We sell servo drives and motors to machine builders and repair shops, mostly through our web shop, and ship them one at a time. We need a 1 kW AC servo motor with a holding brake and an absolute encoder to go with our present amplifier.

1. Volume is 20,000 a year, with a factory cost of at most €240.
2. It gives 1 kW at 2000 r/min (4.77 N m) continuously and 14.3 N m at peak, and runs up to 3000 r/min. The amplifier is of the 200 V class and gives 5.6 A continuously and 17 A at peak.
3. Loads reach 150 kg cm² at the shaft. The amplifier controls up to 15 times the rotor's own inertia.
4. The shaft's tip carries up to 980 N across and 490 N along the shaft. With the usual 600 N across, at 2000 r/min, the bearings last 15,000 h.
5. It fits existing machines: flange 130 mm square, pilot 110 h7 and 3 mm high, four M8 bolts on a 145 mm circle. The shaft is plain, 24 h6, usable for 50 mm, with its tip 55 mm from the mounting face.
6. Behind that face there is 185 mm of room. Only the connectors and what carries them may leave the 130 mm square, on one side, up to 125 mm from the axis. Mass is at most 9.5 kg.
7. The brake holds 8.5 N m when power fails, with at most 0.5° of play, and releases on 24 V DC less 10%.
8. Position reads to 17 bits a turn, and turns are counted with the power off, on the amplifier's battery. Our repair desk can take the encoder off and refit it without setting its angle again.
9. It works in air at 40 °C, is sealed to IP67 except where the shaft passes, and keeps gearbox oil out.
10. Customers plug in our cables (MS3102A18-10P, CMV1-R2P and CMV1-R10P receptacles) and never open the motor. Shaft and connectors arrive clean and free of rust.

# The design

## What the ratings ask of rotor and shaft

The amplifier sets the torque constant: 4.77 N m / 5.6 A = 0.85 N m/A. Peak torque then takes 14.3 / 0.85 = 16.8 A, just inside its 17 A if saturation and hot magnets allow. A field calculation must show it, or the turns must rise.

The inertia rule asks for a rotor of 150 / 15 = 10 kg cm² or more, so the rotor should be wide and short, which also saves length.

The tip load is the hard case for the bearings. Their centres lie 14 and 76.5 mm behind the mounting face. With 980 N at the tip, the front one takes 980 × 131.5 / 62.5 = 2,060 N.

## Choices that shape the motor

| Question | Chosen | Alternative, and why it loses |
|---|---|---|
| Rotor | 80 mm across, 33 long | 60 mm across needs 59 mm of length for the same volume. The motor grows to 193 mm, over the limit, and core and magnets drop from 9.1 to about 5 kg cm² |
| Stator | twelve wound segments | A whole ring needs a lane for the winding needle. These coils leave only 1.2 mm between them |
| Brake | springs, disc with two faces | One face needs 8.5 / (0.28 × 0.0417) = 728 N of spring, more than the 450 N or so that this magnet pulls across a worn gap |
| Encoder | own spindle and bearings | A disc on the motor shaft moves with heat: 134 mm × 11e-6 × 60 K = 0.09 mm, out of a reading gap of 0.2 |
| Housings | three castings and an extruded frame | Milling them from solid doesn't suit the cost aim at 20,000 a year |

From front to rear, the flange takes 17 mm, frame 50, rear bracket 27.5, brake housing 34 with its encoder seat, and encoder 38.5: 167 mm in all.

## Torque from 33 mm of iron

Twelve teeth face ten poles. Each tooth has 51 turns of 0.95 mm wire, four coils in series a phase. For 0.85 N m/A the gap needs a fundamental of about 0.78 T. Magnets 4 mm thick under a 1 mm gap give about 1.1 × 4 / 5 = 0.9 T at their crowns, so this is feasible but not generous. Rated current density is 5.6 / 0.709 = 7.9 A/mm², so the heat must leave through frame and flange.

The magnets sit in two rows, staggered by 3°. Cogging repeats every 6°, so the rows oppose each other. Glass tape bands them and leaves 0.7 mm to the stator.

The frame has 0.1 mm of interference on the stator. Aluminium outgrows steel by 11e-6 per kelvin, so that grip alone is gone after 0.1 / (122 × 11e-6) = 75 K, near 95 °C. I therefore join them at 150 °C over an epoxy that cures at that heat and fills the play. A dowel sets the angle.

## Carrying the tip load

A 6206 bearing locates the shaft in the flange, and a 6204 floats in the rear bracket under a wave washer. An inward push passes through a circlip and the keeper plate to four M3 screws, 490 / 4 = 123 N each, or 24 MPa. The highest nominal stress is at the step at the end of the 24 mm shaft: 980 N × 50 mm / 1,357 mm³ = 36 MPa. With notches, the front circlip's sharp groove governs: 5 × 980 × 61 / 2,297 = 130 MPa, under the 200 MPa or so that turned C45 endures.

At 620 N the bearings last (19,500 / 1,304)³ / 0.12 = 27,900 h and (12,800 / 684)³ / 0.12 = 54,600 h, as a pair about 20,000 h.

## Holding when the power fails

Six springs give 69.3 N each. With a friction of 0.28 they hold 2 × 0.28 × 416 N × 0.0417 m = 9.7 N m. At a worn gap of 0.4 mm they give 65 N each and hold 9.1 N m. The magnet should pull about 450 N across 0.4 mm, twice the new gap, when hot and at 21.6 V. This estimate needs a test.

The disc slides on a splined hub that is pressed and keyed to the shaft. Play is 0.08 mm at the spline and 0.12 mm at the armature's posts, together about 0.4°.

## An encoder that goes back at one angle

A glass disc is read optically. It is centred on the running spindle before its adhesive cures. A magnet in the spindle's end lets two latches on the board count turns from the battery.

An Oldham disc joins spindle and shaft. Both tangs stand 0.75 mm off the axis, and a dowel clocks the encoder's base, so a refitted encoder keeps its angle. Spring fingers take up the coupling's play.

## Pieces and processes

| Pieces | Material | Process and what it asks |
|---|---|---|
| Flange, bracket, brake housing, terminal box, encoder base | aluminium A380 | die-cast: draft, cored pockets for even walls, stock on machined faces |
| Frame | aluminium 6063-T6 | extruded, bored, tapped: one section along its length |
| Stator and rotor sheets | M400-50A | stamped, 0.5 mm |
| Shaft | C45 | turned, milled, seal track hardened, fits ground |
| Brake hub, posts, rotor collar | sintered steel | pressed to shape, then ground |
| Brake yoke | S235 | forged with its coil groove, then turned |
| Armature, fixed plate | S235 | blanked, ground flat |
| Disc carrier | DC01 | stamped |
| Linings | bakelite, a filled phenolic | hot-pressed |
| Brake and spindle springs | spring steel | coiled |
| Bearing keeper; balance plates | S355; brass | stamped |
| Insulators, brake bobbin; encoder cover | PBT-GF30 V0; PBT-GF30 | moulded |
| Coupling | PPS-GF40 | moulded |
| Encoder spindle | stainless 303 | turned, ground |
| Slot films, label; gaskets | PET; NBR | die-cut |
| Connection and encoder boards | FR4 | etched |

Magnets, bearings, seals, receptacles, code disc and fasteners are bought.

## Leads and sealing

A ring board links the twelve coils. Three phase leads rise from it through a window in the bracket to the terminal box, and earth has its own screw. Two leads serve the brake. Six run to a plug on the encoder board, with a loop that lets the plug be fitted while the cover is off.

Each housing joint has an O-ring at the root of its spigot, so the parts are piloted before the ring enters. Gaskets close the terminal box, encoder cover and receptacles. A lip seal faces the gearbox.

## Building and servicing it

1. Wind the segments, weld the ring, solder its board, and shrink on the frame.
2. Build and balance the rotor. Press on the bearings and the brake hub while no bearing takes the hub's force.
3. Put the rotor in the flange, then add stator and bracket.
4. Build the brake into its housing and fit both to the bracket, with 24 V on the coil so that the disc is free to meet the spline.
5. Press in the oil seal, fit coupling and encoder, then solder and close the power and brake receptacles.
6. Cap the receptacles and wrap the shaft in anti-rust film.

Two screws of its own hold the bracket while the brake housing is off. The encoder comes away whole after its four base screws, whose heads lie in notches of the cover's foot.

## Check against the brief

| Need | Verdict |
|---|---|
| 1. €240 | Not costed. Castings, extrusion, stampings and sintered parts serve it, but pieces and labour must be priced before release |
| 2. Power, torque, speed | To be tested, above all continuous torque in 40 °C air |
| 3. Inertia | Met: core with its length of shaft 6.7, magnets 2.4, brake disc 1.4, balance plates 0.9, together 11.4 kg cm² against 10 |
| 4. Tip load and life | Met: 130 of 200 MPa in the shaft, and an estimated 20,000 h at 620 N against 15,000 h at 600 N |
| 5. Mounting | Met, with sizes as given, but for the shaft's plain length. A fillet of 0.8 mm ends its 50 mm, so a hub pushed right home needs a chamfer in its bore. The step must move back 0.8 mm, unless all existing hubs have one |
| 6. Room and mass | Met: 167 of 185 mm, 113.3 of 125 mm over the axis with its cap, 8.2 of 9.5 kg |
| 7. Brake | Holding not shown: 9.1 N m when worn, against 8.5, rests on an assumed friction. The lining must measure 0.27 or more. Play of 0.4° against 0.5° leaves 0.03 mm at the spline for tolerances, still to be set. Release to be tested |
| 8. Encoder | Refitting met: 0.14 mm of play at the dowel, 39 mm out, is 0.2°, and costs under 0.1% of torque. 17 bits and turn count to be tested |
| 9. Sealing | To be tested |
| 10. Connectors and delivery | Receptacles met. Protection in transit to be tested |

These weak spots stay open:

- At a constant 980 N the bearings' basic life is only about 5,000 h. The buyer must say if any machine runs so.
- Pockets in the bracket leave 1.2 mm of wall at the mouth of an O-ring's gland, so porosity there could leak. Each casting needs a leak test or impregnation.
- The encoder board takes the brake housing's heat, an estimated 85 to 95 °C, so its parts are of high-temperature grades. That heat is to be measured at rated torque.
- The winding has no thermal sensor. The amplifier must limit the current; whether it does is a question to the buyer.
- Power and brake leads are soldered, so changing those receptacles is bench work.

design.py (build123d, millimetres) builds the pieces and their assembly, and ends with product, the parts list, where each made piece names the folder of its shop programs. Part 1 of 3:

FILE: design.py
"""AC servo motor, 130 frame, 1 kW at 2000 r/min, with holding brake, oil seal and absolute encoder.

Pieces on the shaft's axis have z along it, pointing to the rear, y toward the receptacles and x toward the label.
A name that ends in _AT is a depth behind the mounting face.
"""

from math import cos, radians, sin, sqrt, tan

from build123d import *


# Mounting face: 130 frame, pilot 110 h7, four holes for M8 on a circle of 145
FLANGE, FLANGE_T, FLANGE_CORNER_D = 130, 12, 165
PILOT_D, PILOT_H, PILOT_BORE, SEAL_BOSS_D = 110, 3, 100, 54
MOUNT_PCD, MOUNT_HOLE = 145, 9
MOUNT_CHAMFER = 0.4  # cast in at both mouths of each hole
AXIS_H = FLANGE / 2

# The four housings and the encoder, front to rear
FRAME_AT, FRAME_L, BRACKET_L, HOUSING_L, SEAT_H, BASE_T, LENGTH = 17, 50, 27.5, 29, 5, 7.2, 167
GASKET_T, GASKET_GAP = 1, 0.8
BRACKET_AT = FRAME_AT + FRAME_L
HOUSING_AT = BRACKET_AT + BRACKET_L
HOUSING_END_AT = HOUSING_AT + HOUSING_L
BASE_AT = HOUSING_END_AT + SEAT_H
COVER_AT = BASE_AT + BASE_T + GASKET_GAP

# The body's section: four bowed sides, and a flute at each corner that clears an M8 head and its washer, ISO 7089
CROWN, SIDE_EDGE, FLUTE, FLUTE_R, EDGE_R, BLEND_R = 64.6, 63.8, 42.3, 11, 1.6, 1
PAD = 64.4
GROOVE = [(PAD, 22.3), (59.5, 26), (59.5, 29.5), (PAD, 30.3)]
BEAD_GROOVE_R, BEAD_GROOVE_DEPTH, BEAD_R = 3.6, 1.3, 2.5
LABEL_W, LABEL_H, LABEL_T, LABEL_AT = 27, 25, 0.2, 43

# Casting
STOCK, SEAT_STOCK, DRAFT, SHORT_DRAFT, CORE_DRAFT, PIN_DRAFT = 0.6, 0.9, 1, 1.4, 2.5, 2
LEAD_IN = 0.5
SHUT_OFF = 3.5  # the lean of a screw notch's walls, along which the die's halves shut on each other
# Cored pockets that keep the walls even: in the body's eight lobes, and in the mounting face
# The bracket's long pockets face the brake housing; only short ones, which pass the frame's grooves, face the frame
LOBE_POCKET, SHORT_LOBE_POCKET, LOBE_WEB = [(62.4, 15), (60.4, 40), (50.8, 40)], [(55, 31.6), (61, 31.6), (61, 40), (50.8, 40)], 6
SIDE_POCKET, SIDE_POCKET_R, BOSS_POCKET_DEPTH = [(62.7, 12), (62.4, 30), (55.7, 30)], 1.6, (3.8, 6.5)
# The bracket's pockets open in the face that has the O-ring's gland, and keep clear of it
BRACKET_LOBE_POCKET, BRACKET_SIDE_POCKET, BRACKET_SIDE_POCKET_R = [(62, 19.5), *LOBE_POCKET[1:]], [(62.6, 16), SIDE_POCKET[1], (56.4, 30)], 1.5
# The short pocket under the terminal box has a corner cut back, below the hole of a box screw
PAD_POCKET = [*SHORT_LOBE_POCKET[:2], (61, 36), (59.5, 40), SHORT_LOBE_POCKET[3]]
FACE_POCKETS = [[(62.2, -14), (62.2, -42.5), (50, -42.5), (40.5, -49.5), (38.5, -46.5), (52, -31), (58.8, -14)], [(62.2, 14), (62.2, 25.6), (54.4, 25.6), (58.8, 14)]]
FACE_POCKET_DEPTH, EAR_DIMPLE, EAR_DIMPLE_D = 9.5, (60, 47), 4.4

# Housing screws, M5: four in a pinwheel at each end, and two that hold the bracket while the brake housing is taken off
TIE, TIE_HOLE = (57.5, 35), 5.5
TIE_THREAD = 15
BRACKET_SCREW = (57.5, -37)
FRONT_NOTCH_W, FRONT_NOTCH_DEPTH, REAR_NOTCH_W, REAR_NOTCH_DEPTH, REAR_NOTCH_R = 13, 7.8, 11, 10, 2

# Washers: bore, outside, thickness as tightened
WASHER, WASHER_SLIT = (5.1, 9.2, 1.2), 0.6  # DIN 127 B
BOX_WASHER, EARTH_WASHER = (3.2, 6, 0.4), (4.3, 8, 0.5)  # DIN 6798 A, drawn as flat rings
KEEPER_SEAL, YOKE_SEAL = (3.6, 7.5, 1), (5.7, 9, 1)  # bonded seals under the screws that pass into the sealed rooms
WASHER_T = WASHER[2]
KNURLS, KNURL_W, KNURL_DEPTH = 18, 0.9, 0.1  # on the cap screws' heads

# Spigots; each carries its O-ring at its root, so that it is piloted before the ring meets the counterbore
FRONT_SPIGOT_D, SPIGOT_D, SPIGOT_L, SPIGOT_PLAY = 120, 122, 5.5, 0.04
CORD, GLAND_GAP, GLAND_L, GLAND_LEAD = 1.5, 1.2, 2.1, 0.6
FLANGE_ROOM_D, FLANGE_WALL, RIB_T, RIB_END = 116, 4.5, 3, 13
BRACKET_ROOM_D, BRACKET_WALL_Z, BRACKET_WALL, REAR_HUB_D, SHAFT_HOLE = 118, 17, 4, 54, 39  # the hole passes over the brake's hub

# Bearings and seal: bore, outside, width
FRONT_BEARING, REAR_BEARING, SPINDLE_BEARING, SEAL = (30, 62, 16), (20, 47, 14), (8, 16, 5), (30, 45, 7)
FRONT_BEARING_AT, REAR_BEARING_AT, WAVE_GAP, BEARING_GRIP, BEARING_PLAY = 6, 69.5, 1.5, 0.01, 0.02
WAVES, WAVE_T, WAVE_FREE = 4, 0.45, 3  # the wave washer preloads both bearings with 138 N
FRONT_HUB_D, CLIP_ROOM_D = 69, 42
KEEPER_AT = FRONT_BEARING_AT + FRONT_BEARING[2]
KEEPER_D, KEEPER_BORE, KEEPER_T, KEEPER_PCD, KEEPER_HOLE = 81, 55, 3, 70.5, 3.4
KEEPER_NIP = 0.25  # the outer ring stands proud of the hub, and the keeper clamps it even at its least width of 15.88
HUB_FACE_AT = KEEPER_AT - KEEPER_NIP
FRONT_SPIGOT_END = FRAME_AT + SPIGOT_L

# Stator: 12 teeth, 51 turns of 0.95 wire on each, four coils in series a phase, in star
TEETH, FIRST_TOOTH, STATOR_BORE = 12, 105, 82
# Frame and stator are joined at 150 C, where the seat has 0.08 of play, over a coat of epoxy that cures at that heat
# The cured film adds its 0.08 to the grip in the sizes: the frame presses up to 150 C, and at 110 C still holds over 200 N m by friction alone
STATOR_GRIP = 0.1
# The frame is drawn as bored; on the stator its two seats are wider by this, and the spigots of flange and bracket are turned to suit
FRONT_SEAT_STRETCH, REAR_SEAT_STRETCH = 0.1, 0.14
SHEET, SHEETS, STACK_AT = 0.5, 66, 27.5  # stacks are built to their height within 0.25, with a sheet more or fewer as the strip runs
STACK = SHEET * SHEETS
# The dowel sits in the stator's back, opposite the leads, and clocks the hot frame by a groove in its bore
DOWEL, DOWEL_R, DOWEL_ANGLE, DOWEL_NOTCH, DOWEL_GROOVE = (3, 24), 60.5, 285, 3.05, 3.2
DOWEL_AT = STACK_AT + STACK - DOWEL[1]
TOOTH_W, TOOTH_TIP, TOOTH_ROOT, SLOT_MOUTH, TONGUE_AT_R, TONGUE_R, WELD_GROOVE_R = 11, 42.5, 53, 2.5, 57.5, 1.2, 0.8
# A sleeve of film lies all round each coil side, and stands out of the stack at both ends: 2.75 of creepage to the iron, four layers between phases
SLOT_FILM, FILM_PLAY, FILM_OUT, FILM_FLAPS = 0.25, 0.03, 2.5, (46, 53)  # the flaps end at these radii
FORMER_WALL, FORMER_PLAY, FORMER_GAP, SADDLE, SADDLE_R, CHEEK_H = 1.1, 0.05, 0.3, 3.5, 1, 12
PEG_R, PEG_HOLE, PEG_L, PEG_FOOT = 55.5, 2, 3, (5, 1.5)
COIL_GAP, WIRE, COIL_LEAD = 0.6, 0.95, (50, 4.5)
BOARD_T, RING_BOARD_D, RING_BOARD_BORE, COIL_HOLE = 1.6, 113, 61, 1.3
RING_BOARD_AT = STACK_AT + STACK + CHEEK_H
PHASE_R, PHASE_ANGLES, PHASE_HOLE, LEAD_BEND = 36, {"U": 85, "V": 100, "W": 115}, 1.8, 8.5
EARTH_R, EARTH_ANGLE, EARTH_BOSS_H, LUG_T = 42, 140, 3, 0.8

# Rotor: 10 poles, two rows of crowned magnets, staggered
POLES, ROTOR_D, MAGNET_T, MAGNET_EDGE, STAGGER, POLE_RIB, BAND_T = 10, 80, 4, 1.5, 3, 1.2, 0.3
CORE_D = ROTOR_D - 2 * MAGNET_T
CORE_SEAT_D, CORE_PLAY, CORE_KEYWAY = 32, 0.1, (6, 3)
BALANCE_D, BALANCE_T, BALANCE_PCD, BALANCE_HOLE = 78, 1.5, 62, 5
COLLAR_D, COLLAR_L, COLLAR_GRIP = 42, 4.5, 0.04
COLLAR_AT = STACK_AT + STACK + BALANCE_T

# Shaft: 24 h6, plain, 50 usable
SHAFT_D, SHAFT_OUT, SHAFT_USABLE, SHAFT_FILLET = 24, 55, 50, 0.8
SHOULDER_D, REAR_SHOULDER_D, HUB_SEAT_D, TAIL_D, TAIL_AT = 38, 25, 17, 12, 108.5
HUB_GRIP = 0.03  # the pressed hub holds some 40 N m before its key bears
FRONT_CLIP, REAR_CLIP = (28.6, 1.5, 3.5), (16.2, 1, 2.3)  # DIN 471 groove, thickness and width
KEY = (5, 5, 12)  # DIN 6885 A
KEY_DEPTH = 3

# Brake, rated 8.5 N m: 6 springs of 69 N on two faces at a mean radius of 41.7 hold 12.1 N m at a friction of 0.35, and 9.7 at 0.28
# At 120 C and 21.6 V the magnet pulls 450 N across twice its new gap; spline and posts leave 0.4 degrees of play
HOUSING_WALL, HOUSING_BORE, SEAT_D, SEAT_ROOM_D = 4, 117, 76, 66
YOKE_D, YOKE_BORE, YOKE_T, YOKE_GROOVE, YOKE_GROOVE_DEPTH, FORGE_DRAFT = 116, 38, 16, (30, 47), 11.5, 5
YOKE_AT = HOUSING_END_AT - HOUSING_WALL - YOKE_T
YOKE_SEAT_L = 8
YOKE_SCREW_R, YOKE_SCREW_ANGLE = 53, 15
LEAD_ANGLE, LEAD_HOLE, LEAD_Z, LEAD_GROOVE = 60, 5, 5, (6, 2.5)
AIR_GAP, ARMATURE_D, ARMATURE_BORE, ARMATURE_T, PLATE_BORE, PLATE_T = 0.2, 114, 39, 4.8, 64, 2.8
CARRIER_D, CARRIER_T, LINING_T, LINING_D, LINING_BORE = 95.6, 2, 1.2, 94, 72  # off its hub, the posts keep the disc within 0.9 of the axis
POSTS, POST_R, POST_D, POST_PLAY = 3, 52, 7.5, 0.12
SHIM = (4.1, 8, 0.5)  # DIN 988, picked from 0.2 to 0.9 to suit the bonded disc and set the air gap within 0.05
POST_L = AIR_GAP + ARMATURE_T + CARRIER_T + 2 * LINING_T - SHIM[2]
SPRINGS, SPRING_R, SPRING_D, SPRING_WIRE, SPRING_POCKET, SPRING_FREE, SPRING_COILS = 6, 52.5, 7, 1.2, (7.5, 11), 14.4, 5
SPRING_L = SPRING_POCKET[1] + AIR_GAP
HUB_AT, HUB_L, SPLINES, SPLINE_D, SPLINE_ROOT_D, SPLINE_W, SPLINE_PLAY = 89, 13, 10, 37, 31, 5, 0.08
HUB_NOSE, HUB_NOSE_D, SPLINE_POINT, PUNCH_LAND = 3.2, 27, 0.8, 0.2  # a cone centres the disc, and pointed teeth turn it
BOBBIN, BOBBIN_H, BOBBIN_WALL, BOBBIN_FILLET = (31.7, 45.8), 10.9, 1.1, 0.6

# Encoder
FOOT, FOOT_CORNER_D, FOOT_T, COVER_D, COVER_WALL, COVER_EDGE_R, COVER_BLEND_R = 82, 101, 6.5, 77, 2.5, 4, 2
BASE_SCREW, COVER_SCREW, FOOT_NOTCH_W = (35, 31), (36.5, -27.5), 8.4
BASE_SPIGOT_D, BASE_ROOM_D, BASE_FLOOR, BASE_HUB_D, BASE_SHOULDER_Z = 40, 68, 3.5, 23, 1
BASE_DOWEL, BASE_DOWEL_R, BASE_DOWEL_IN, BASE_DOWEL_HOLE = (3, 8), 39, 4.5, (3.1, 4.5)  # the base fits one way only
# A spring pushes the two bearings' outer rings apart with 12 N, and they are bonded under that load
PRELOAD_D, PRELOAD_WIRE, PRELOAD_COILS, PRELOAD_FREE, PRELOAD_L = 15.4, 1, 2, 13, 6
BASE_HUB_H = BASE_SHOULDER_Z + 2 * SPINDLE_BEARING[2] + PRELOAD_L
DISC_D, DISC_BORE, DISC_T, SPINDLE_FLANGE_D, SPINDLE_GRIP = 46, 10, 1, 20, 0.006
DISC_SHIFT = 0.1  # room to centre the disc's tracks on the running spindle
DISC_Z = BASE_HUB_H + 3
TURN_MAGNET, TURN_MAGNET_SUNK = (6, 3), 2.5  # two latches on the board count its turns on the battery
TRACK_R, LAMP_ANGLE, LAMP_Z, LAMP_TOWER_H, LAMP_SLOT = 19, 180, 8.5, 11.5, 4.4
LAMP_D, LAMP_H, LAMP_RIM, LAMP_LEAD, LAMP_PITCH = 5, 8.6, (5.8, 1), (0.5, 3), 2.54  # a 5 mm LED
DETECTOR, MASK_T, MASK_GAP, HEADER, HEADER_XY, LAMP_PADS = (4.4, 5, 1.2), 0.8, 0.2, (10.75, 4.05, 4.25), (10, 12), (-29.5, 0)
BOARD_Z = DISC_Z + DISC_T + MASK_GAP + MASK_T + DETECTOR[2]
BOARD_D, BOARD_FLAT, BOARD_POST_R, BOARD_POST_ANGLE = 66, 23, 28.5, 30
BOARD_DOWEL, BOARD_DOWEL_ANGLES, BOARD_DOWEL_IN, BOARD_DOWEL_HOLE = (2, 8), (210, 330), 5.5, 2.05
PLUG_L, PLUG_PITCH = 3, 1.25  # JST GH
SIGNAL_BEND, SIGNAL_LOOP, SIGNAL_LOOP_AT = 3.5, (2, -8), 161.5

# Oldham coupling: both tangs stand off the axis in closed pockets, so that spindle and shaft meet at one angle only
SHAFT_TANG, SPINDLE_TANG, TANG_L, TANG_OFFSET, TANG_TRAVEL = 5, 3, 3.5, 0.75, 0.4
COUPLING_D, COUPLING_WALL, COUPLING_H, COUPLING_FLOAT, COUPLING_LEAD = 18, 1.5, 10, 0.4, (0.5, 1)
FINGER_W, FINGER_T, FINGER_GRIP = 6, 1, 0.15  # a finger holds each tang against its rail with 10 N, and follows heat and wear
COUPLING_AT = TAIL_AT - TANG_L + COUPLING_FLOAT + COUPLING_H
SPINDLE_TIP_AT = COUPLING_AT + COUPLING_WALL + COUPLING_H + COUPLING_FLOAT - TANG_L

# Receptacles: where each stands (x, depth), and the height of its seat over the axis
POWER, BRAKE, SIGNAL = (-13.5, 70.5), (29, 108), (13.5, 147)
BOX_PAD, BRAKE_BOSS, SIGNAL_BOSS = 68.5, 72, 41.5
BRAKE_BOSS_W, BRAKE_BOSS_Z, BOSS_SHOULDER = 26, (2, 26), (6, 70)
BOX, BOX_H, BOX_FLOOR, BOX_BORE, BOX_FOOT_T = 35, 20.2, 2.5, 29, 3.8
BOX_FOOT, BOX_FOOT_W, BOX_SCREW_X, BOX_SCREW_Y = (-22, 3.5), 57, (-18.5, 0), 25
WINDOW_X, WINDOW_W, BOX_WINDOW_W, GASKET_LIP, PAD_RECESS = (-12.5, -2), 30, 14, 1, (17.5, 42, 6)
# MS3102A18-10P: flange 35, holes 27 apart, thread 1 1/8-18
MS_FLANGE, MS_FLANGE_T, MS_PITCH, MS_THREAD_D, MS_H, MS_BACK, MS_PIN_PITCH = 35, 3.2, 27, 28.6, 19, (25, 4), 8
# CMV1-R2P and CMV1-R10P
CM_FLANGE, CM_FLANGE_T, CM_PITCH, CM_SHELL_D, CM_H, CM_BACK, CM_GASKET_T, CM_GASKET_GAP = 21, 1.7, 16, 14.6, 6.6, (10, 6), 0.5, 0.4
LARGE_CAP, SMALL_CAP, CAP_WALL = (15.5, 32.6, 2), (7.2, 20, 1.6), 0.6  # height, rim's diameter and thickness

# Shipping wrap on the shaft: (out from the face, width, height, rise of the middle)
WRAP = [(8, 27, 29, 1), (22, 24.4, 24.4, 0), (30, 24.4, 24.4, 0), (42, 26.4, 30, 2), (56, 27, 33.6, 3.6), (64, 14, 33, 4), (70, 3, 22, 4)]
FILM, RUBBER_BAND, RUBBER_BAND_OUT = 0.2, (3, 1.2), 23.5

REAM_STOCK, REAM_CLEAR = 0.2, 1
TAP_DRILL = {2.5: 2.05, 3: 2.5, 4: 3.3, 5: 4.2}
PITCH = {2.5: 0.45, 3: 0.5, 4: 0.7, 5: 0.8}
ON_FLOOR = (Align.CENTER, Align.CENTER, Align.MIN)
HANGING = (Align.CENTER, Align.CENTER, Align.MAX)


def turned(point, angle):
    a = radians(angle)
    return point[0] * cos(a) - point[1] * sin(a), point[0] * sin(a) + point[1] * cos(a)


def ring_of(point, count, start=0):
    """A point repeated evenly round the axis."""
    return [turned(point, start + 360 * k / count) for k in range(count)]


def square_of(centre, pitch):
    return [(centre[0] + x, centre[1] + y) for x, y in ring_of((pitch / 2, pitch / 2), 4)]


def lean(height, angle):
    return height * tan(radians(angle))


TIES = ring_of(TIE, 4)
BRACKET_SCREWS = ring_of(BRACKET_SCREW, 2)
MOUNT_HOLES = ring_of((MOUNT_PCD / 2, 0), 4, 45)
KEEPER_SCREWS = ring_of((KEEPER_PCD / 2, 0), 4, 45)
YOKE_SCREWS = ring_of((YOKE_SCREW_R, 0), 4, YOKE_SCREW_ANGLE)
POST_PLACES = ring_of((POST_R, 0), POSTS)
SPRING_PLACES = ring_of((SPRING_R, 0), SPRINGS, 180 / SPRINGS)
BASE_SCREWS = ring_of(BASE_SCREW, 4)
COVER_SCREWS = ring_of(COVER_SCREW, 4)
BOARD_SCREWS = ring_of((BOARD_POST_R, 0), 3, BOARD_POST_ANGLE)
BOX_SCREWS = [(x, side * BOX_SCREW_Y) for x in BOX_SCREW_X for side in (1, -1)]
PAD_SCREWS = [(POWER[0] - y, POWER[1] - BRACKET_AT - x) for x, y in BOX_SCREWS]
BRAKE_BOSS_SCREWS = square_of((BRAKE[0], BRAKE[1] - HOUSING_AT), CM_PITCH)
TOOTH_ANGLES = [FIRST_TOOTH + 360 * k / TEETH for k in range(TEETH)]
DOWEL_PLACE = turned((DOWEL_R, 0), DOWEL_ANGLE)
BASE_DOWEL_PLACE = tuple(Vector(BASE_SCREW).normalized() * BASE_DOWEL_R)[:2]
BOARD_DOWELS = [turned((BOARD_POST_R, 0), angle) for angle in BOARD_DOWEL_ANGLES]
EARTH = turned((EARTH_R, 0), EARTH_ANGLE)
LAMP = turned((TRACK_R, 0), LAMP_ANGLE)


def outline(*corners, plane=Plane.XY):
    """A closed sketch through corners; a third number rounds that corner."""
    clockwise = sum(a[0] * b[1] - a[1] * b[0] for a, b in zip(corners, corners[1:] + corners[:1])) < 0
    with BuildSketch() as sketch:
        with BuildLine():
            Polyline(*[c[:2] for c in corners[::-1 if clockwise else 1]], close=True)
        make_face()
        for corner in (c for c in corners if len(c) > 2):
            fillet(sketch.vertices().sort_by_distance((*corner[:2], 0))[0], corner[2])
    return plane * sketch.face()


def section(*corners):
    """A half section in radius and z, to revolve."""
    return outline(*corners, plane=Plane.XZ)


def ring_section(bore, outside, z0, z1, edge=0):
    a, b = bore / 2, outside / 2
    if not edge:
        return section((a, z0), (b, z0), (b, z1), (a, z1))
    return section((a + edge, z0), (b - edge, z0), (b, z0 + edge), (b, z1 - edge), (b - edge, z1), (a + edge, z1), (a, z1 - edge), (a, z0 + edge))


def cored_pin(d, z0, z1, meet):
    """Two tapered pins that meet at a waist of d."""
    with BuildPart() as pin:
        revolve(section((0, z0), (d / 2 + lean(meet - z0, PIN_DRAFT), z0), (d / 2, meet), (d / 2 + lean(z1 - meet, PIN_DRAFT), z1), (0, z1)), Axis.Z)
    return pin.part


def drill_depth(size, thread):
    return thread + 2 * PITCH[size]


def tapped_hole(size, thread):
    """A blind thread from z = 0 downward, with the tap drill's hole under it."""
    r, deep = TAP_DRILL[size] / 2, drill_depth(size, thread)
    with BuildPart() as hole:
        revolve(section((0, 0), (size / 2, 0), (size / 2, -thread), (r, -thread), (r, -deep), (0, -deep - lean(r, 20))), Axis.Z)
    return hole.part


def reamed_hole(d, depth):
    """A dowel's blind hole from z = 0 downward, with the drill's hole under it."""
    r, deep = (d - REAM_STOCK) / 2, depth + REAM_CLEAR
    with BuildPart() as hole:
        revolve(section((0, 0), (d / 2, 0), (d / 2, -depth), (r, -depth), (r, -deep), (0, -deep - lean(r, 20))), Axis.Z)
    return hole.part


def slot_outward(centre, width, z):
    """A notch round a screw, open to the nearest side."""
    angle = 90 * round(Vector(*centre).get_signed_angle(Vector(1, 0), Vector(0, 0, -1)) / 90)
    with BuildSketch(Plane.XY.offset(z)) as sketch:
        with Locations(Location(centre, angle)):
            SlotCenterPoint((10, 0), (0, 0), width)
    return sketch.sketch


def body_outline(z=0, beads=False):
    quarter = [(SIDE_EDGE, -FLUTE), (CROWN, 0), (SIDE_EDGE, FLUTE), (FLUTE, FLUTE), (FLUTE, SIDE_EDGE)]
    with BuildSketch(Plane.XY.offset(z)) as sketch:
        with BuildLine():
            for angle in range(0, 360, 90):
                points = [turned(p, angle) for p in quarter]
                ThreePointArc(*points[:3])
                Polyline(*points[2:])
        make_face()
        for corner, radius in (((FLUTE, FLUTE), FLUTE_R), ((SIDE_EDGE, -FLUTE), EDGE_R), ((SIDE_EDGE, FLUTE), BEAD_R if beads else EDGE_R)):
            fillet([sketch.vertices().sort_by_distance(p)[0] for p in ring_of(corner, 4)], radius)
    return sketch.sketch


def cut_square(side, corner_d, radius, z=0):
    """A square whose corners are cut to a circle."""
    with BuildSketch(Plane.XY.offset(z)) as sketch:
        Rectangle(side, side)
        Circle(corner_d / 2, mode=Mode.INTERSECT)
        fillet(sketch.vertices(), radius)
    return sketch.sketch


def pockets(outlines, z0, z1, radius=1.3):
    """Cores with draft and round corners."""
    with BuildPart() as cores:
        for corners in outlines:
            extrude(outline(*corners, plane=Plane.XY.offset(z0)), z1 - z0, taper=PIN_DRAFT)
        fillet([edge for edge in cores.edges() if abs((edge % 0.5).Z) > 0.5], radius)
    return cores.part


def lobe(angle, hand, corners=LOBE_POCKET):
    return [turned((x, hand * y), angle) for x, y in corners]


def plain_lobes(corners=LOBE_POCKET):
    """The lobes with neither a receptacle over them nor a bracket screw in them."""
    return [lobe(angle, hand, corners) for angle, hand in ((0, 1), (180, 1), (270, 1), (270, -1))]


def screw_lobes(corners):
    """The two lobes with a bracket screw in them: each has a short pocket round the screw, and a side pocket that the joint closes."""
    return [lobe(angle, -1, corners) for angle in (0, 180)]


def gland_bore(d, mouth, way):
    """The mouth of a bore of d, with the counterbore for its O-ring; way: the sign of z into the bore."""
    r = d / 2
    return [(r + GLAND_GAP + 0.3, mouth), (r + GLAND_GAP, mouth + GLAND_LEAD * way), (r + GLAND_GAP, mouth + GLAND_L * way), (r + 0.3, mouth + GLAND_L * way), (r, mouth + (GLAND_L + 0.3) * way)]


def spigot(d, face, length):
    """A spigot that stands on a face, from its root to its tip; a negative length points to the front."""
    r, way = (d - SPIGOT_PLAY) / 2, 1 if length > 0 else -1
    return [(r, face), (r, face + length - LEAD_IN * way), (r - LEAD_IN, face + length)]


# ---------------------------------------------------------------- housings

SEAL_END = SEAL[2] - PILOT_H
FLANGE_REAR = [(FRONT_SPIGOT_D / 2 + 18, FRAME_AT), *spigot(FRONT_SPIGOT_D + FRONT_SEAT_STRETCH, FRAME_AT, SPIGOT_L)]
FLANGE_BEARING_BORE = [(FRONT_BEARING[1] / 2 + LEAD_IN, HUB_FACE_AT), (FRONT_BEARING[1] / 2, HUB_FACE_AT - LEAD_IN), (FRONT_BEARING[1] / 2, FRONT_BEARING_AT), (FRONT_BEARING[1] / 2 - 4, FRONT_BEARING_AT), (FRONT_BEARING[1] / 2 - 4.4, FRONT_BEARING_AT - 0.4), (CLIP_ROOM_D / 2, FRONT_BEARING_AT - 0.4)]
FLANGE_FRONT = [(FLANGE_CORNER_D / 2 + 1, 0), (PILOT_D / 2, 0), (PILOT_D / 2, LEAD_IN - PILOT_H), (PILOT_D / 2 - LEAD_IN, -PILOT_H)]
FLANGE_SEAL_BORE = [(SEAL[1] / 2 + LEAD_IN, -PILOT_H), (SEAL[1] / 2, 1 - PILOT_H), (SEAL[1] / 2, SEAL_END), (CLIP_ROOM_D / 2, SEAL_END), (CLIP_ROOM_D / 2, FRONT_BEARING_AT)]


def flange_plate():
    with BuildPart() as plate:
        extrude(cut_square(FLANGE, FLANGE_CORNER_D, 3, -STOCK), FLANGE_T + STOCK, taper=SHORT_DRAFT)
        fillet(plate.edges().group_by(Axis.Z)[-1], BLEND_R)
    return plate.part


def face_pockets():
    with BuildPart() as cores:
        add(pockets([lobe(angle, 1, corners) for corners in FACE_POCKETS for angle in range(0, 360, 90)], -STOCK, FACE_POCKET_DEPTH))
        with Locations([(*p, -STOCK) for p in ring_of(EAR_DIMPLE, 4) + ring_of(EAR_DIMPLE[::-1], 4)]):
            Cone(EAR_DIMPLE_D / 2, EAR_DIMPLE_D / 2 - lean(FACE_POCKET_DEPTH, CORE_DRAFT), FACE_POCKET_DEPTH, align=ON_FLOOR)
    return cores.part


def flange_notches():
    """Room for the heads of the frame's screws."""
    with BuildPart() as notches:
        for tie in TIES:
            extrude(slot_outward(tie, FRONT_NOTCH_W + 0.7, -STOCK), FRONT_NOTCH_DEPTH + STOCK, taper=SHUT_OFF)
    return notches.part


def mount_pin():
    """The core of a mounting hole: its cones are left as chamfers when the hole is drilled and the face is turned."""
    waist, mouth, middle = MOUNT_HOLE / 2 - STOCK, MOUNT_HOLE / 2 + MOUNT_CHAMFER, FLANGE_T / 2
    neck = waist + lean(middle, PIN_DRAFT)
    with BuildPart() as pin:
        revolve(section((0, -STOCK), (mouth + STOCK, -STOCK), (neck, mouth - neck), (waist, middle), (neck, FLANGE_T - mouth + neck), (mouth, FLANGE_T), (0, FLANGE_T)), Axis.Z)
    return pin.part


def flange_casting():
    top, end, hub_end = -PILOT_H - STOCK, FRONT_SPIGOT_END + STOCK, HUB_FACE_AT + STOCK
    room, hub, deep = FLANGE_ROOM_D / 2, FRONT_HUB_D / 2, lean(end - FLANGE_WALL, CORE_DRAFT)
    seat, lip, pilot, nose = FRONT_BEARING[1] / 2 - 0.3, CLIP_ROOM_D / 2 - STOCK, PILOT_D / 2 + STOCK, FRONT_SPIGOT_D / 2 + STOCK
    with BuildPart() as casting:
        add(flange_plate())
        extrude(body_outline(FLANGE_T - BLEND_R), FRAME_AT + STOCK - FLANGE_T + BLEND_R, taper=SHORT_DRAFT)
        revolve(section((0, top), (pilot - 0.1, top), (pilot, -STOCK), (nose, FRAME_AT), (nose - 0.2, end), (0, end)), Axis.Z)
        revolve(section((SEAL_BOSS_D / 2, top), (PILOT_BORE / 2, top), (PILOT_BORE / 2 - 0.6, KEEPER_SEAL[2], 1), (SEAL_BOSS_D / 2 + 0.6, KEEPER_SEAL[2], 1)), Axis.Z, mode=Mode.SUBTRACT)
        revolve(section((0, hub_end), (0, end), (room, end), (room - deep, FLANGE_WALL, 1.5), (hub + deep, FLANGE_WALL, 1.5), (hub, hub_end)), Axis.Z, mode=Mode.SUBTRACT)
        # Eight ribs and the keeper's four bosses
        with BuildSketch(Plane.XY.offset(FLANGE_WALL - 1)):
            with PolarLocations((hub + room) / 2, 8):
                Rectangle(room - hub + 3, RIB_T + 1)
        extrude(amount=RIB_END - FLANGE_WALL + 1, taper=CORE_DRAFT)
        with Locations([(*p, FLANGE_WALL - 1) for p in KEEPER_SCREWS]):
            Cone(4.4, 3.7, hub_end - FLANGE_WALL + 1, align=ON_FLOOR)
        revolve(section((0, top), (SEAL[1] / 2 - 0.3, top), (SEAL[1] / 2 - 0.7, SEAL_END - STOCK, 0.8), (lip, SEAL_END - STOCK), (lip + 0.1, FRONT_BEARING_AT + STOCK), (seat - 0.5, FRONT_BEARING_AT + STOCK, 0.8), (seat, hub_end), (0, hub_end)), Axis.Z, mode=Mode.SUBTRACT)
        add(face_pockets(), mode=Mode.SUBTRACT)
        add(flange_notches(), mode=Mode.SUBTRACT)
        for places, pin in ((MOUNT_HOLES, mount_pin()), (TIES, cored_pin(TIE_HOLE - 1.2, 0, FRAME_AT + 1, FLANGE_T))):
            with Locations(places):
                add(pin, mode=Mode.SUBTRACT)
    return casting.part


def make_front_flange():
    with BuildPart() as flange:
        add(flange_casting())
        revolve(section(*FLANGE_REAR, (KEEPER_D / 2 + 2, FRONT_SPIGOT_END), (KEEPER_D / 2 + 2, HUB_FACE_AT), *FLANGE_BEARING_BORE, (0, FRONT_BEARING_AT - 0.4), (0, 30), (FLANGE_REAR[0][0], 30)), Axis.Z, mode=Mode.SUBTRACT)
        revolve(section(*FLANGE_FRONT, *FLANGE_SEAL_BORE, (0, FRONT_BEARING_AT), (0, -10), (FLANGE_FRONT[0][0], -10)), Axis.Z, mode=Mode.SUBTRACT)
        for places, d in ((MOUNT_HOLES, MOUNT_HOLE), (TIES, TIE_HOLE), (KEEPER_SCREWS, KEEPER_HOLE)):
            with Locations(places):
                Hole(d / 2)
    return flange.part


FRAME_BORE = [*gland_bore(SPIGOT_D, FRAME_L, -1), (SPIGOT_D / 2, STACK_AT - FRAME_AT), (FRONT_SPIGOT_D / 2, STACK_AT - FRAME_AT), *gland_bore(FRONT_SPIGOT_D, 0, 1)[::-1]]


def frame_profile():
    """The extrusion: a flat label pad between two grooves on each side."""
    side = [(x, -y) for x, y in GROOVE[::-1]] + GROOVE
    cutter = outline(*side, (CROWN + 2, side[-1][1]), (CROWN + 2, side[0][1]))
    body = body_outline()
    with BuildSketch() as profile:
        add(body)
        with PolarLocations(0, 4):
            add(cutter, mode=Mode.SUBTRACT)
        fillet([v for v in profile.vertices() if min(abs(v.X), abs(v.Y)) < GROOVE[-1][1] + 1], 0.6)
    return profile.sketch


def make_frame():
    hole = tapped_hole(5, TIE_THREAD)
    with BuildPart() as frame:
        extrude(frame_profile(), FRAME_L)
        revolve(section((0, FRAME_L), *FRAME_BORE, (0, 0)), Axis.Z, mode=Mode.SUBTRACT)
        with Locations([(*p, FRAME_L) for p in TIES + BRACKET_SCREWS]):
            add(hole, mode=Mode.SUBTRACT)
        with Locations([Location((*p, 0), (180, 0, 0)) for p in TIES]):
            add(hole, mode=Mode.SUBTRACT)
        with Locations((*DOWEL_PLACE, DOWEL_AT - FRAME_AT - 0.5)):
            Cylinder(DOWEL_GROOVE / 2, FRAME_L, align=ON_FLOOR, mode=Mode.SUBTRACT)
    return frame.part


REAR_HUB_Z = REAR_BEARING_AT - BRACKET_AT
WAVE_SEAT_Z = REAR_HUB_Z + REAR_BEARING[2] + WAVE_GAP
BRACKET_BACK_Z = BRACKET_WALL_Z + BRACKET_WALL
BRACKET_FRONT = [(SPIGOT_D / 2 + 21, 0), *spigot(SPIGOT_D + REAR_SEAT_STRETCH, 0, -SPIGOT_L), (BRACKET_ROOM_D / 2 - 2, -SPIGOT_L)]
REAR_SEAT_R = (REAR_BEARING[1] + BEARING_PLAY) / 2
BRACKET_BEARING_BORE = [(REAR_SEAT_R + LEAD_IN, REAR_HUB_Z), (REAR_SEAT_R, REAR_HUB_Z + LEAD_IN), (REAR_SEAT_R, WAVE_SEAT_Z), (SHAFT_HOLE / 2 - 1, WAVE_SEAT_Z)]
BRACKET_REAR = [*gland_bore(SPIGOT_D, BRACKET_L, -1), (SPIGOT_D / 2, BRACKET_L - SPIGOT_L - 0.5), (BRACKET_ROOM_D / 2 - 1, BRACKET_L - SPIGOT_L - 0.5)]
PAD_THREAD = 5.8


def top_plane(x, height, z):
    """A seat on top of a housing: x to the drive end, z up."""
    return Plane((x, height, z), (0, 0, -1), (0, 1, 0))


def bracket_window():
    """The way of the phase leads up to the terminal box."""
    with BuildPart() as window:
        with BuildSketch(top_plane(POWER[0], BOX_PAD + 4, POWER[1] - BRACKET_AT)):
            with Locations((sum(WINDOW_X) / 2, 0)):
                RectangleRounded(WINDOW_X[1] - WINDOW_X[0] + 1, WINDOW_W + 1, 4)
        extrude(amount=-26, taper=CORE_DRAFT)
        with BuildSketch(top_plane(POWER[0], BOX_PAD + 4, POWER[1] - BRACKET_AT)):
            with Locations((sum(BOX_FOOT) / 2, 0)):
                RectangleRounded(*PAD_RECESS[:2], 4)
        extrude(amount=-4 - PAD_RECESS[2], taper=CORE_DRAFT)
    return window.part


def bracket_front_pockets():
    """Under the terminal box and under the heads of the bracket's screws."""
    return pockets([lobe(90, 1, PAD_POCKET), *screw_lobes(SHORT_LOBE_POCKET)], -STOCK, BRACKET_L - LOBE_WEB, 1)


def bracket_casting():
    top, end, room, hub = -SPIGOT_L - STOCK, BRACKET_L + STOCK, BRACKET_ROOM_D / 2, REAR_HUB_D / 2
    nose, seat, mouth = SPIGOT_D / 2 + STOCK, REAR_SEAT_R - 0.3, SPIGOT_D / 2 - 0.4
    pad = outline((-FLUTE, 58), (POWER[0] + BOX_FOOT_W / 2, 58), (POWER[0] + BOX_FOOT_W / 2, BOX_PAD + SEAT_STOCK, EDGE_R), (-FLUTE, BOX_PAD + SEAT_STOCK, EDGE_R), plane=Plane.XY.offset(-STOCK))
    with BuildPart() as casting:
        extrude(body_outline(-STOCK), end + STOCK, taper=DRAFT)
        extrude(pad, POWER[1] - BOX_FOOT[0] - BRACKET_AT + STOCK, taper=DRAFT)
        revolve(section((0, top), (nose - 0.15, top), (nose, -STOCK), (0, -STOCK)), Axis.Z)
        revolve(section((0, top), (room, top), (room - lean(BRACKET_WALL_Z - top, CORE_DRAFT), BRACKET_WALL_Z, 1.5), (hub + 0.7, BRACKET_WALL_Z, 1.5), (hub, REAR_HUB_Z - STOCK), (seat, REAR_HUB_Z - STOCK),
                        (seat - 0.5, WAVE_SEAT_Z - STOCK, 0.8), (SHAFT_HOLE / 2 + 0.15, WAVE_SEAT_Z - STOCK), (SHAFT_HOLE / 2, BRACKET_BACK_Z), (room - 1, BRACKET_BACK_Z, 1), (room, BRACKET_REAR[-1][1] + STOCK),
                        (mouth - 0.2, BRACKET_REAR[-1][1] + STOCK, 0.8), (mouth, end), (0, end)), Axis.Z, mode=Mode.SUBTRACT)
        with Locations((*EARTH, BRACKET_WALL_Z)):
            Cone(4.2, 4.5, EARTH_BOSS_H, align=HANGING)
        add(bracket_window(), mode=Mode.SUBTRACT)
        add(bracket_front_pockets(), mode=Mode.SUBTRACT)
        add(pockets([*plain_lobes(BRACKET_LOBE_POCKET), lobe(90, -1, BRACKET_LOBE_POCKET)], end, LOBE_WEB, 1), mode=Mode.SUBTRACT)
        add(pockets(screw_lobes(BRACKET_SIDE_POCKET), end, LOBE_WEB, BRACKET_SIDE_POCKET_R), mode=Mode.SUBTRACT)
    return casting.part


def make_rear_bracket():
    hole, far = tapped_hole(3, PAD_THREAD), BRACKET_FRONT[0][0]
    with BuildPart() as bracket:
        add(bracket_casting())
        revolve(section(*BRACKET_FRONT, (BRACKET_FRONT[-1][0], -10), (far, -10)), Axis.Z, mode=Mode.SUBTRACT)
        revolve(section((REAR_HUB_D / 2 + 2, 0), (REAR_HUB_D / 2 + 2, REAR_HUB_Z), *BRACKET_BEARING_BORE, (0, WAVE_SEAT_Z), (0, 0)), Axis.Z, mode=Mode.SUBTRACT)
        revolve(section((far, BRACKET_L + 5), (far, BRACKET_L), *BRACKET_REAR, (BRACKET_REAR[-1][0], BRACKET_L + 5)), Axis.Z, mode=Mode.SUBTRACT)
        with Locations(top_plane(0, BOX_PAD, 0)):
            Box(FLANGE, FLANGE, 5, align=ON_FLOOR, mode=Mode.SUBTRACT)
        with Locations([top_plane(x, BOX_PAD, z) for x, z in PAD_SCREWS]):
            add(hole, mode=Mode.SUBTRACT)
        with Locations(TIES + BRACKET_SCREWS):
            Hole(TIE_HOLE / 2)
        with Locations(EARTH):
            Hole(4 / 2)
    return bracket.part


HOUSING_FLOOR_Z = HOUSING_L - HOUSING_WALL
SEAT_Z = HOUSING_L + SEAT_H
HOUSING_FRONT = [(SPIGOT_D / 2 + 25, 0), *spigot(SPIGOT_D, 0, -SPIGOT_L), (HOUSING_BORE / 2 - 2, -SPIGOT_L)]
YOKE_SEAT_R = (YOKE_D + 0.06) / 2
HOUSING_YOKE_BORE = [(HOUSING_BORE / 2 + LEAD_IN, -SPIGOT_L), (HOUSING_BORE / 2, LEAD_IN - SPIGOT_L), (HOUSING_BORE / 2, HOUSING_FLOOR_Z - 9), (YOKE_SEAT_R, HOUSING_FLOOR_Z - 7), (YOKE_SEAT_R, HOUSING_FLOOR_Z), (SEAT_ROOM_D / 2 - 1, HOUSING_FLOOR_Z)]
HOUSING_SEAT_BORE = [*gland_bore(BASE_SPIGOT_D, SEAT_Z, -1), (BASE_SPIGOT_D / 2, SEAT_Z - SPIGOT_L - 1)]
HOUSING_ROOM = [(0, -SPIGOT_L - STOCK), (HOUSING_BORE / 2 - 0.2, -SPIGOT_L - STOCK), (YOKE_SEAT_R - 0.7, HOUSING_FLOOR_Z - STOCK, 0.8), (SEAT_ROOM_D / 2 + 0.3, HOUSING_FLOOR_Z - STOCK), (SEAT_ROOM_D / 2, SEAT_Z - HOUSING_WALL, 1.5),
                (BASE_SPIGOT_D / 2 + 4.5, SEAT_Z - HOUSING_WALL, 1), (BASE_SPIGOT_D / 2 + 3.5, SEAT_Z - SPIGOT_L), (BASE_SPIGOT_D / 2 - STOCK, SEAT_Z - SPIGOT_L)]
BOSS_THREAD, SEAT_THREAD = 6.5, 5.9  # both blind


def housing_skin():
    """The brake housing's outside; its draft starts at the front of the receptacle's boss."""
    z0, z1 = BRAKE_BOSS_Z
    boss = outline((FLUTE - BRAKE_BOSS_W, 56), (FLUTE, 56), (FLUTE, BRAKE_BOSS + SEAT_STOCK, EDGE_R), (FLUTE - BRAKE_BOSS_W, BRAKE_BOSS + SEAT_STOCK, EDGE_R), plane=Plane.XY.offset(z0))
    shoulder = outline((FLUTE - BRAKE_BOSS_W + 1, 60), (FLUTE - 1, 60), (FLUTE - 1, SIDE_EDGE - 1), (FLUTE - BOSS_SHOULDER[0], BOSS_SHOULDER[1], 2), (FLUTE - BRAKE_BOSS_W + 1, BOSS_SHOULDER[1], 2), plane=Plane.XY.offset(-STOCK))
    with BuildPart() as skin:
        extrude(body_outline(z0, beads=True), HOUSING_L - z0)
        draft(skin.faces().filter_by(Plane.XY, reverse=True), Plane.XY.offset(z0), DRAFT)
        chamfer(skin.edges().group_by(Axis.Z)[-1], 0.7 * BLEND_R)
        extrude(body_outline(-STOCK, beads=True), z0 + STOCK)
        extrude(boss, z1 - z0, taper=DRAFT)
        extrude(shoulder, z0 + STOCK)
        with Locations([(*p, -STOCK) for p in ring_of((SIDE_EDGE + BEAD_GROOVE_R - BEAD_GROOVE_DEPTH, TIE[1]), 4)]):
            Cylinder(BEAD_GROOVE_R, z0 + STOCK, align=ON_FLOOR, mode=Mode.SUBTRACT)
            with Locations((0, 0, z0 + STOCK)):
                Cone(BEAD_GROOVE_R, BEAD_GROOVE_R + lean(HOUSING_L - z0, DRAFT), HOUSING_L - z0, align=ON_FLOOR, mode=Mode.SUBTRACT)
    return skin.part


def housing_lead_hole():
    with BuildPart() as hole:
        with Locations(top_plane(BRAKE[0], BRAKE_BOSS + 4, BRAKE[1] - HOUSING_AT)):
            Cone(6.7, 8, 32, align=HANGING)
    return hole.part


def housing_pockets():
    """The lobe under the receptacle is cored from both ends, short of the leads' hole."""
    with BuildPart() as cores:
        add(pockets([*plain_lobes(), lobe(90, 1), *screw_lobes(SHORT_LOBE_POCKET)], -STOCK, HOUSING_L - LOBE_WEB, 1))
        add(pockets(screw_lobes(SIDE_POCKET), -STOCK, HOUSING_L - LOBE_WEB, SIDE_POCKET_R))
        add(pockets([lobe(90, -1)], -STOCK, BOSS_POCKET_DEPTH[0], 1))
    return cores.part


def housing_notches():
    """Room for the heads of the bracket's screws."""
    (x, y), r = BRACKET_SCREW, REAR_NOTCH_W / 2
    notch = outline((x - r, y + r + 0.3, r), (x - r, y - 10), (x + 10, y - 10), (x + 10, y + r + 0.3), plane=Plane.XY.offset(-STOCK))
    with BuildPart() as notches:
        for angle in (0, 180):
            extrude(notch.rotate(Axis.Z, angle), REAR_NOTCH_DEPTH + STOCK, taper=SHUT_OFF)
        fillet(notches.edges().group_by(Axis.Z)[-1], REAR_NOTCH_R)
    return notches.part


def housing_casting():
    top, end, nose, hole = -SPIGOT_L - STOCK, SEAT_Z + STOCK, SPIGOT_D / 2 + STOCK, HOUSING_ROOM[-1][0]
    with BuildPart() as casting:
        add(housing_skin())
        add(housing_notches(), mode=Mode.SUBTRACT)
        revolve(section((0, top), (nose - 0.15, top), (nose, -STOCK), (SEAT_D / 2 + 0.3, HOUSING_L), (SEAT_D / 2, end), (0, end)), Axis.Z)
        with BuildSketch(Plane.XY.offset(HOUSING_L)):
            for place in BASE_SCREWS:
                SlotCenterPoint(Vector(place) * 0.85, place, 8)
        extrude(amount=end - HOUSING_L, taper=CORE_DRAFT)
        revolve(section(*HOUSING_ROOM, (hole + 0.2, end), (0, end)), Axis.Z, mode=Mode.SUBTRACT)
        add(housing_lead_hole(), mode=Mode.SUBTRACT)
        add(housing_pockets(), mode=Mode.SUBTRACT)
        add(pockets([lobe(90, -1)], HOUSING_L, HOUSING_L - BOSS_POCKET_DEPTH[1], 1), mode=Mode.SUBTRACT)
    return casting.part


def make_brake_housing():
    hole, seat_hole, dowel_hole, far = tapped_hole(2.5, BOSS_THREAD), tapped_hole(4, SEAT_THREAD), reamed_hole(BASE_DOWEL[0], BASE_DOWEL_IN), HOUSING_FRONT[0][0]
    with BuildPart() as housing:
        add(housing_casting())
        revolve(section(*HOUSING_FRONT[:-1], *HOUSING_YOKE_BORE, (0, HOUSING_FLOOR_Z), (0, -10), (far, -10)), Axis.Z, mode=Mode.SUBTRACT)
        revolve(section((far, SEAT_Z + 5), (far, SEAT_Z), *HOUSING_SEAT_BORE, (0, HOUSING_SEAT_BORE[-1][1]), (0, SEAT_Z + 5)), Axis.Z, mode=Mode.SUBTRACT)
        with Locations(top_plane(0, BRAKE_BOSS, 0)):
            Box(FLANGE, FLANGE, 5, align=ON_FLOOR, mode=Mode.SUBTRACT)
        with Locations([top_plane(x, BRAKE_BOSS, z) for x, z in BRAKE_BOSS_SCREWS]):
            add(hole, mode=Mode.SUBTRACT)
        with Locations(TIES + YOKE_SCREWS):
            Hole(TIE_HOLE / 2)
        with Locations([(*p, SEAT_Z) for p in BASE_SCREWS]):
            add(seat_hole, mode=Mode.SUBTRACT)
        with Locations((*BASE_DOWEL_PLACE, SEAT_Z)):
            add(dowel_hole, mode=Mode.SUBTRACT)
    return housing.part


def box_foot(z=0):
    with BuildSketch(Plane.XY.offset(z)) as foot:
        with Locations((sum(BOX_FOOT) / 2, 0)):
            RectangleRounded(BOX_FOOT[1] - BOX_FOOT[0], BOX_FOOT_W, 2.5)
    return foot.sketch


def box_window(z=0, wider=GASKET_LIP):
    """It is narrower in the gasket, whose lip keeps the leads off the metal."""
    with BuildSketch(Plane.XY.offset(z)) as window:
        with Locations((sum(WINDOW_X) / 2 + 1, 0)):
            RectangleRounded(WINDOW_X[1] - WINDOW_X[0] - 2 + 2 * wider, BOX_WINDOW_W + 2 * wider, 3.5 + wider)
    return window.sketch

def box_casting():
    """The terminal box stands on its foot: z up, x to the drive end."""
    top = BOX_H + STOCK
    with BuildPart() as casting:
        with BuildSketch(Plane.XY.offset(-STOCK)):
            RectangleRounded(BOX + 0.8, BOX + 0.8, 3.5)
        extrude(amount=top + STOCK, taper=DRAFT)
        extrude(box_foot(-STOCK), BOX_FOOT_T + STOCK, taper=CORE_DRAFT)
        with BuildSketch(Plane.XY.offset(BOX_FOOT_T)):
            with Locations((sum(BOX_SCREW_X) / 2, 0)):
                RectangleRounded(BOX_SCREW_X[1] - BOX_SCREW_X[0] - 7, BOX_FOOT_W - 0.8, 1)
        extrude(amount=2, taper=CORE_DRAFT)
        revolve(section((0, BOX_FLOOR), (BOX_BORE / 2 - lean(top - BOX_FLOOR, CORE_DRAFT), BOX_FLOOR, 1.5), (BOX_BORE / 2, top), (0, top)), Axis.Z, mode=Mode.SUBTRACT)
        extrude(box_window(-STOCK), BOX_FLOOR + STOCK + 1.5, taper=CORE_DRAFT, mode=Mode.SUBTRACT)
    return casting.part


BOX_THREAD = 7


def make_terminal_box():
    hole = tapped_hole(3, BOX_THREAD)
    with BuildPart() as box:
        add(box_casting())
        Box(FLANGE, FLANGE, BOX_H, align=ON_FLOOR, mode=Mode.INTERSECT)
        with Locations(BOX_SCREWS):
            Hole(3.4 / 2)
        with Locations([(*p, BOX_H) for p in square_of((0, 0), MS_PITCH)]):
            add(hole, mode=Mode.SUBTRACT)
    return box.part


def make_box_gasket():
    with BuildPart() as gasket:
        extrude(box_foot(), GASKET_T)
        extrude(box_window(wider=0), GASKET_T, mode=Mode.SUBTRACT)
        with Locations(BOX_SCREWS):
            Hole(3.4 / 2)
    return gasket.part


def make_label():
    with BuildPart() as label:
        with BuildSketch():
            RectangleRounded(LABEL_W, LABEL_H, 1.5)
        extrude(amount=LABEL_T)
    return label.part


# ---------------------------------------------------------------- stator

HALF_SLOT = 180 / TEETH


def slot_side(x, gap):
    """How far from its own axis a tooth's share of the slot reaches at x, less a gap."""
    return lean(x, HALF_SLOT) - gap / cos(radians(HALF_SLOT))


def make_stator_lamination():
    """One sheet of a segment: a tooth along x with its share of the ring, a tongue on one side, a groove on the other, and the insulator's peg hole.
    Its back has the dowel's notch, and a groove at each seam that keeps the weld under the frame's seat."""
    r, back = STATOR_BORE / 2, (SPIGOT_D + STATOR_GRIP) / 2
    half = [(r - 3, slot_side(r - 3, SLOT_MOUTH / 2)), (TOOTH_TIP, slot_side(TOOTH_TIP, SLOT_MOUTH / 2)), (TOOTH_TIP, TOOTH_W / 2), (TOOTH_ROOT, TOOTH_W / 2), (TOOTH_ROOT, slot_side(TOOTH_ROOT, 0)), (back + 1, slot_side(back + 1, 0))]
    tooth = outline(*[(x, -y) for x, y in half], *half[::-1])
    with BuildPart() as lamination:
        with BuildSketch():
            add(tooth)
            Circle(back, mode=Mode.INTERSECT)
            Circle(r, mode=Mode.SUBTRACT)
            with Locations(turned((TONGUE_AT_R, 0), HALF_SLOT)):
                Circle(TONGUE_R)
            with Locations(turned((TONGUE_AT_R, 0), -HALF_SLOT)):
                Circle(TONGUE_R + 0.02, mode=Mode.SUBTRACT)
            with Locations((DOWEL_R, 0)):
                Circle(DOWEL_NOTCH / 2, mode=Mode.SUBTRACT)
            with Locations([turned((back, 0), side * HALF_SLOT) for side in (1, -1)]):
                Circle(WELD_GROOVE_R, mode=Mode.SUBTRACT)
            with Locations((PEG_R, 0)):
                Circle(PEG_HOLE / 2, mode=Mode.SUBTRACT)
        extrude(amount=SHEET)
    return lamination.part


def film_face(depth):
    """A face of the slot film, at a depth under its outside: inner flap, slot floor, tooth flank, tooth tip and outer flap."""
    inset = FILM_PLAY + depth
    tip, root, flank, under, radius = TOOTH_TIP + inset, TOOTH_ROOT - inset, TOOTH_W / 2 + inset, inset + SLOT_FILM + FILM_PLAY, 2 * SLOT_FILM - depth
    return [turned((FILM_FLAPS[0], -under), HALF_SLOT), (root, slot_side(root, under), radius), (root, flank, radius), (tip, flank, radius), (tip, slot_side(tip, inset), radius), turned((FILM_FLAPS[1], -inset), HALF_SLOT)]


def make_slot_film():
    """It lines one side of the tooth along x, about the middle of the stack; its flaps are folded over the coil after winding."""
    with BuildPart() as film:
        extrude(outline(*film_face(0), *film_face(SLOT_FILM)[::-1]), STACK / 2 + FILM_OUT, both=True)
    return film.part


CHEEKS = (TOOTH_TIP - FORMER_PLAY - FORMER_WALL, TOOTH_ROOT + FORMER_PLAY)
PEG_FOOT_END = PEG_R + PEG_HOLE / 2 + 0.7


def saddle_core():
    with BuildPart() as core:
        with BuildSketch():
            with Locations(((TOOTH_TIP + TOOTH_ROOT) / 2, 0)):
                RectangleRounded(TOOTH_ROOT - TOOTH_TIP - 0.4, TOOTH_W - 2 * FORMER_WALL - 0.2, 0.8)
        extrude(amount=FORMER_WALL + 0.2 - SADDLE, taper=DRAFT)
    return core.part


def make_insulator():
    """The end of a coil former: a hollow saddle between two cheeks on the tooth's end (z = 0), and a peg that enters the stack."""
    with BuildPart() as insulator:
        with BuildSketch(Plane.YZ.offset(CHEEKS[0] + FORMER_WALL / 2)) as saddle:
            Rectangle(TOOTH_W, SADDLE, align=(Align.CENTER, Align.MAX))
            fillet(saddle.vertices().group_by(Axis.Y)[0], SADDLE_R)
        extrude(amount=CHEEKS[1] - CHEEKS[0])
        for x in CHEEKS:
            wide = slot_side(x, FORMER_GAP)
            extrude(outline((x, -wide), (x + FORMER_WALL, -wide), (x + FORMER_WALL, wide), (x, wide)), -CHEEK_H, taper=0.6)
        with Locations((CHEEKS[1] + FORMER_WALL / 2, 0)):
            Box(PEG_FOOT_END - CHEEKS[1] - FORMER_WALL / 2, *PEG_FOOT, align=(Align.MIN, Align.CENTER, Align.MAX))
        with Locations((PEG_R, 0)):
            Cone(PEG_HOLE / 2 - 0.03, PEG_HOLE / 2 - 0.15, PEG_L, align=ON_FLOOR)
        add(saddle_core(), mode=Mode.SUBTRACT)
    return insulator.part


def make_coil():
    """The winding on the tooth along x, about the middle of the stack, with both its ends led to the rear."""
    lined = SLOT_FILM + 2 * FILM_PLAY
    a, b, w = TOOTH_TIP + lined + SLOT_FILM, TOOTH_ROOT - lined - SLOT_FILM, TOOTH_W / 2 + lined
    with BuildPart() as coil:
        for x in (a, b):
            build = slot_side(x, COIL_GAP) - w
            with BuildSketch(Plane.YZ.offset(x)):
                RectangleRounded(2 * (w + build), STACK + 2 * (SADDLE + build), build + SADDLE_R)
        loft()
        with BuildSketch(Plane.YZ.offset(a)):
            RectangleRounded(2 * w, STACK + 2 * SADDLE, SADDLE_R)
        extrude(amount=b - a, mode=Mode.SUBTRACT)
        with Locations([(COIL_LEAD[0], side * COIL_LEAD[1], STACK / 2 + SADDLE + 1) for side in (1, -1)]):
            Cylinder(WIRE / 2, CHEEK_H - SADDLE + BOARD_T, align=ON_FLOOR)
    return coil.part


def make_connection_board():
    with BuildPart() as board:
        with BuildSketch():
            Circle(RING_BOARD_D / 2)
            Circle(RING_BOARD_BORE / 2, mode=Mode.SUBTRACT)
            with Locations([turned((COIL_LEAD[0], side * COIL_LEAD[1]), angle) for angle in TOOTH_ANGLES for side in (1, -1)]):
                Circle(COIL_HOLE / 2, mode=Mode.SUBTRACT)
            with Locations([turned((PHASE_R, 0), angle) for angle in PHASE_ANGLES.values()]):
                Circle(PHASE_HOLE / 2, mode=Mode.SUBTRACT)
        extrude(amount=BOARD_T)
    return board.part


def make_earth_lug():
    with BuildPart() as lug:
        with BuildSketch():
            Circle(4)
            Rectangle(8, 3.4, align=(Align.MIN, Align.CENTER))
            Circle(4.3 / 2, mode=Mode.SUBTRACT)
        extrude(amount=LUG_T)
        with BuildSketch(Plane.YZ.offset(6.5)):
            with Locations((0, 1.8)):
                Circle(1.8)
        extrude(amount=5)
    return lug.part


# ---------------------------------------------------------------- rotor

FRONT_SEAT_R, REAR_JOURNAL_R = (FRONT_BEARING[0] + BEARING_GRIP) / 2, (REAR_BEARING[0] + BEARING_GRIP) / 2
SEAL_TRACK_R = SEAL[0] / 2 - 0.01
CORE_AT = STACK_AT - BALANCE_T
CORE_END_AT = COLLAR_AT + COLLAR_L
HUB_END_AT = HUB_AT + HUB_L
HUB_SEAT_R, HUB_LEAD_R, TAIL_ROOT_AT = (HUB_SEAT_D + HUB_GRIP) / 2, HUB_SEAT_D / 2 - 0.03, TAIL_AT - TANG_L - 0.3
SHAFT_FRONT = [(SHAFT_D / 2 - 1, -SHAFT_OUT), (SHAFT_D / 2, 1 - SHAFT_OUT), (SHAFT_D / 2, SHAFT_USABLE - SHAFT_OUT, SHAFT_FILLET), (SEAL[0] / 2 - 0.6, SHAFT_USABLE - SHAFT_OUT), (SEAL_TRACK_R, SHAFT_USABLE - SHAFT_OUT + 1.5), (SEAL_TRACK_R, FRONT_BEARING_AT - 1),
               (FRONT_SEAT_R, FRONT_BEARING_AT - 0.5), (FRONT_SEAT_R, KEEPER_AT), (SHOULDER_D / 2 - 0.3, KEEPER_AT), (SHOULDER_D / 2, KEEPER_AT + 0.3)]
SHAFT_REAR = [(TAIL_D / 2 - LEAD_IN, TAIL_AT), (TAIL_D / 2, TAIL_AT - LEAD_IN), (TAIL_D / 2, TAIL_ROOT_AT), (HUB_LEAD_R - 0.3, TAIL_ROOT_AT), (HUB_LEAD_R, TAIL_ROOT_AT - 0.3),
              (HUB_LEAD_R, HUB_END_AT + 0.5), (HUB_SEAT_R, HUB_END_AT), (HUB_SEAT_R, HUB_AT),
              (REAR_JOURNAL_R - 0.3, HUB_AT), (REAR_JOURNAL_R, HUB_AT - 1), (REAR_JOURNAL_R, REAR_BEARING_AT), (REAR_SHOULDER_D / 2, REAR_BEARING_AT), (REAR_SHOULDER_D / 2, CORE_END_AT),
              (CORE_SEAT_D / 2 - 0.3, CORE_END_AT), (CORE_SEAT_D / 2, CORE_END_AT - 0.6), (CORE_SEAT_D / 2, CORE_AT), (SHOULDER_D / 2, CORE_AT)]
CLIP_GROOVES = [(FRONT_CLIP[0], FRONT_BEARING_AT - FRONT_CLIP[1] - 0.1, FRONT_BEARING_AT), (REAR_CLIP[0], HUB_END_AT, HUB_END_AT + REAR_CLIP[1] + 0.1)]
KEY_AT = HUB_AT + HUB_L / 2
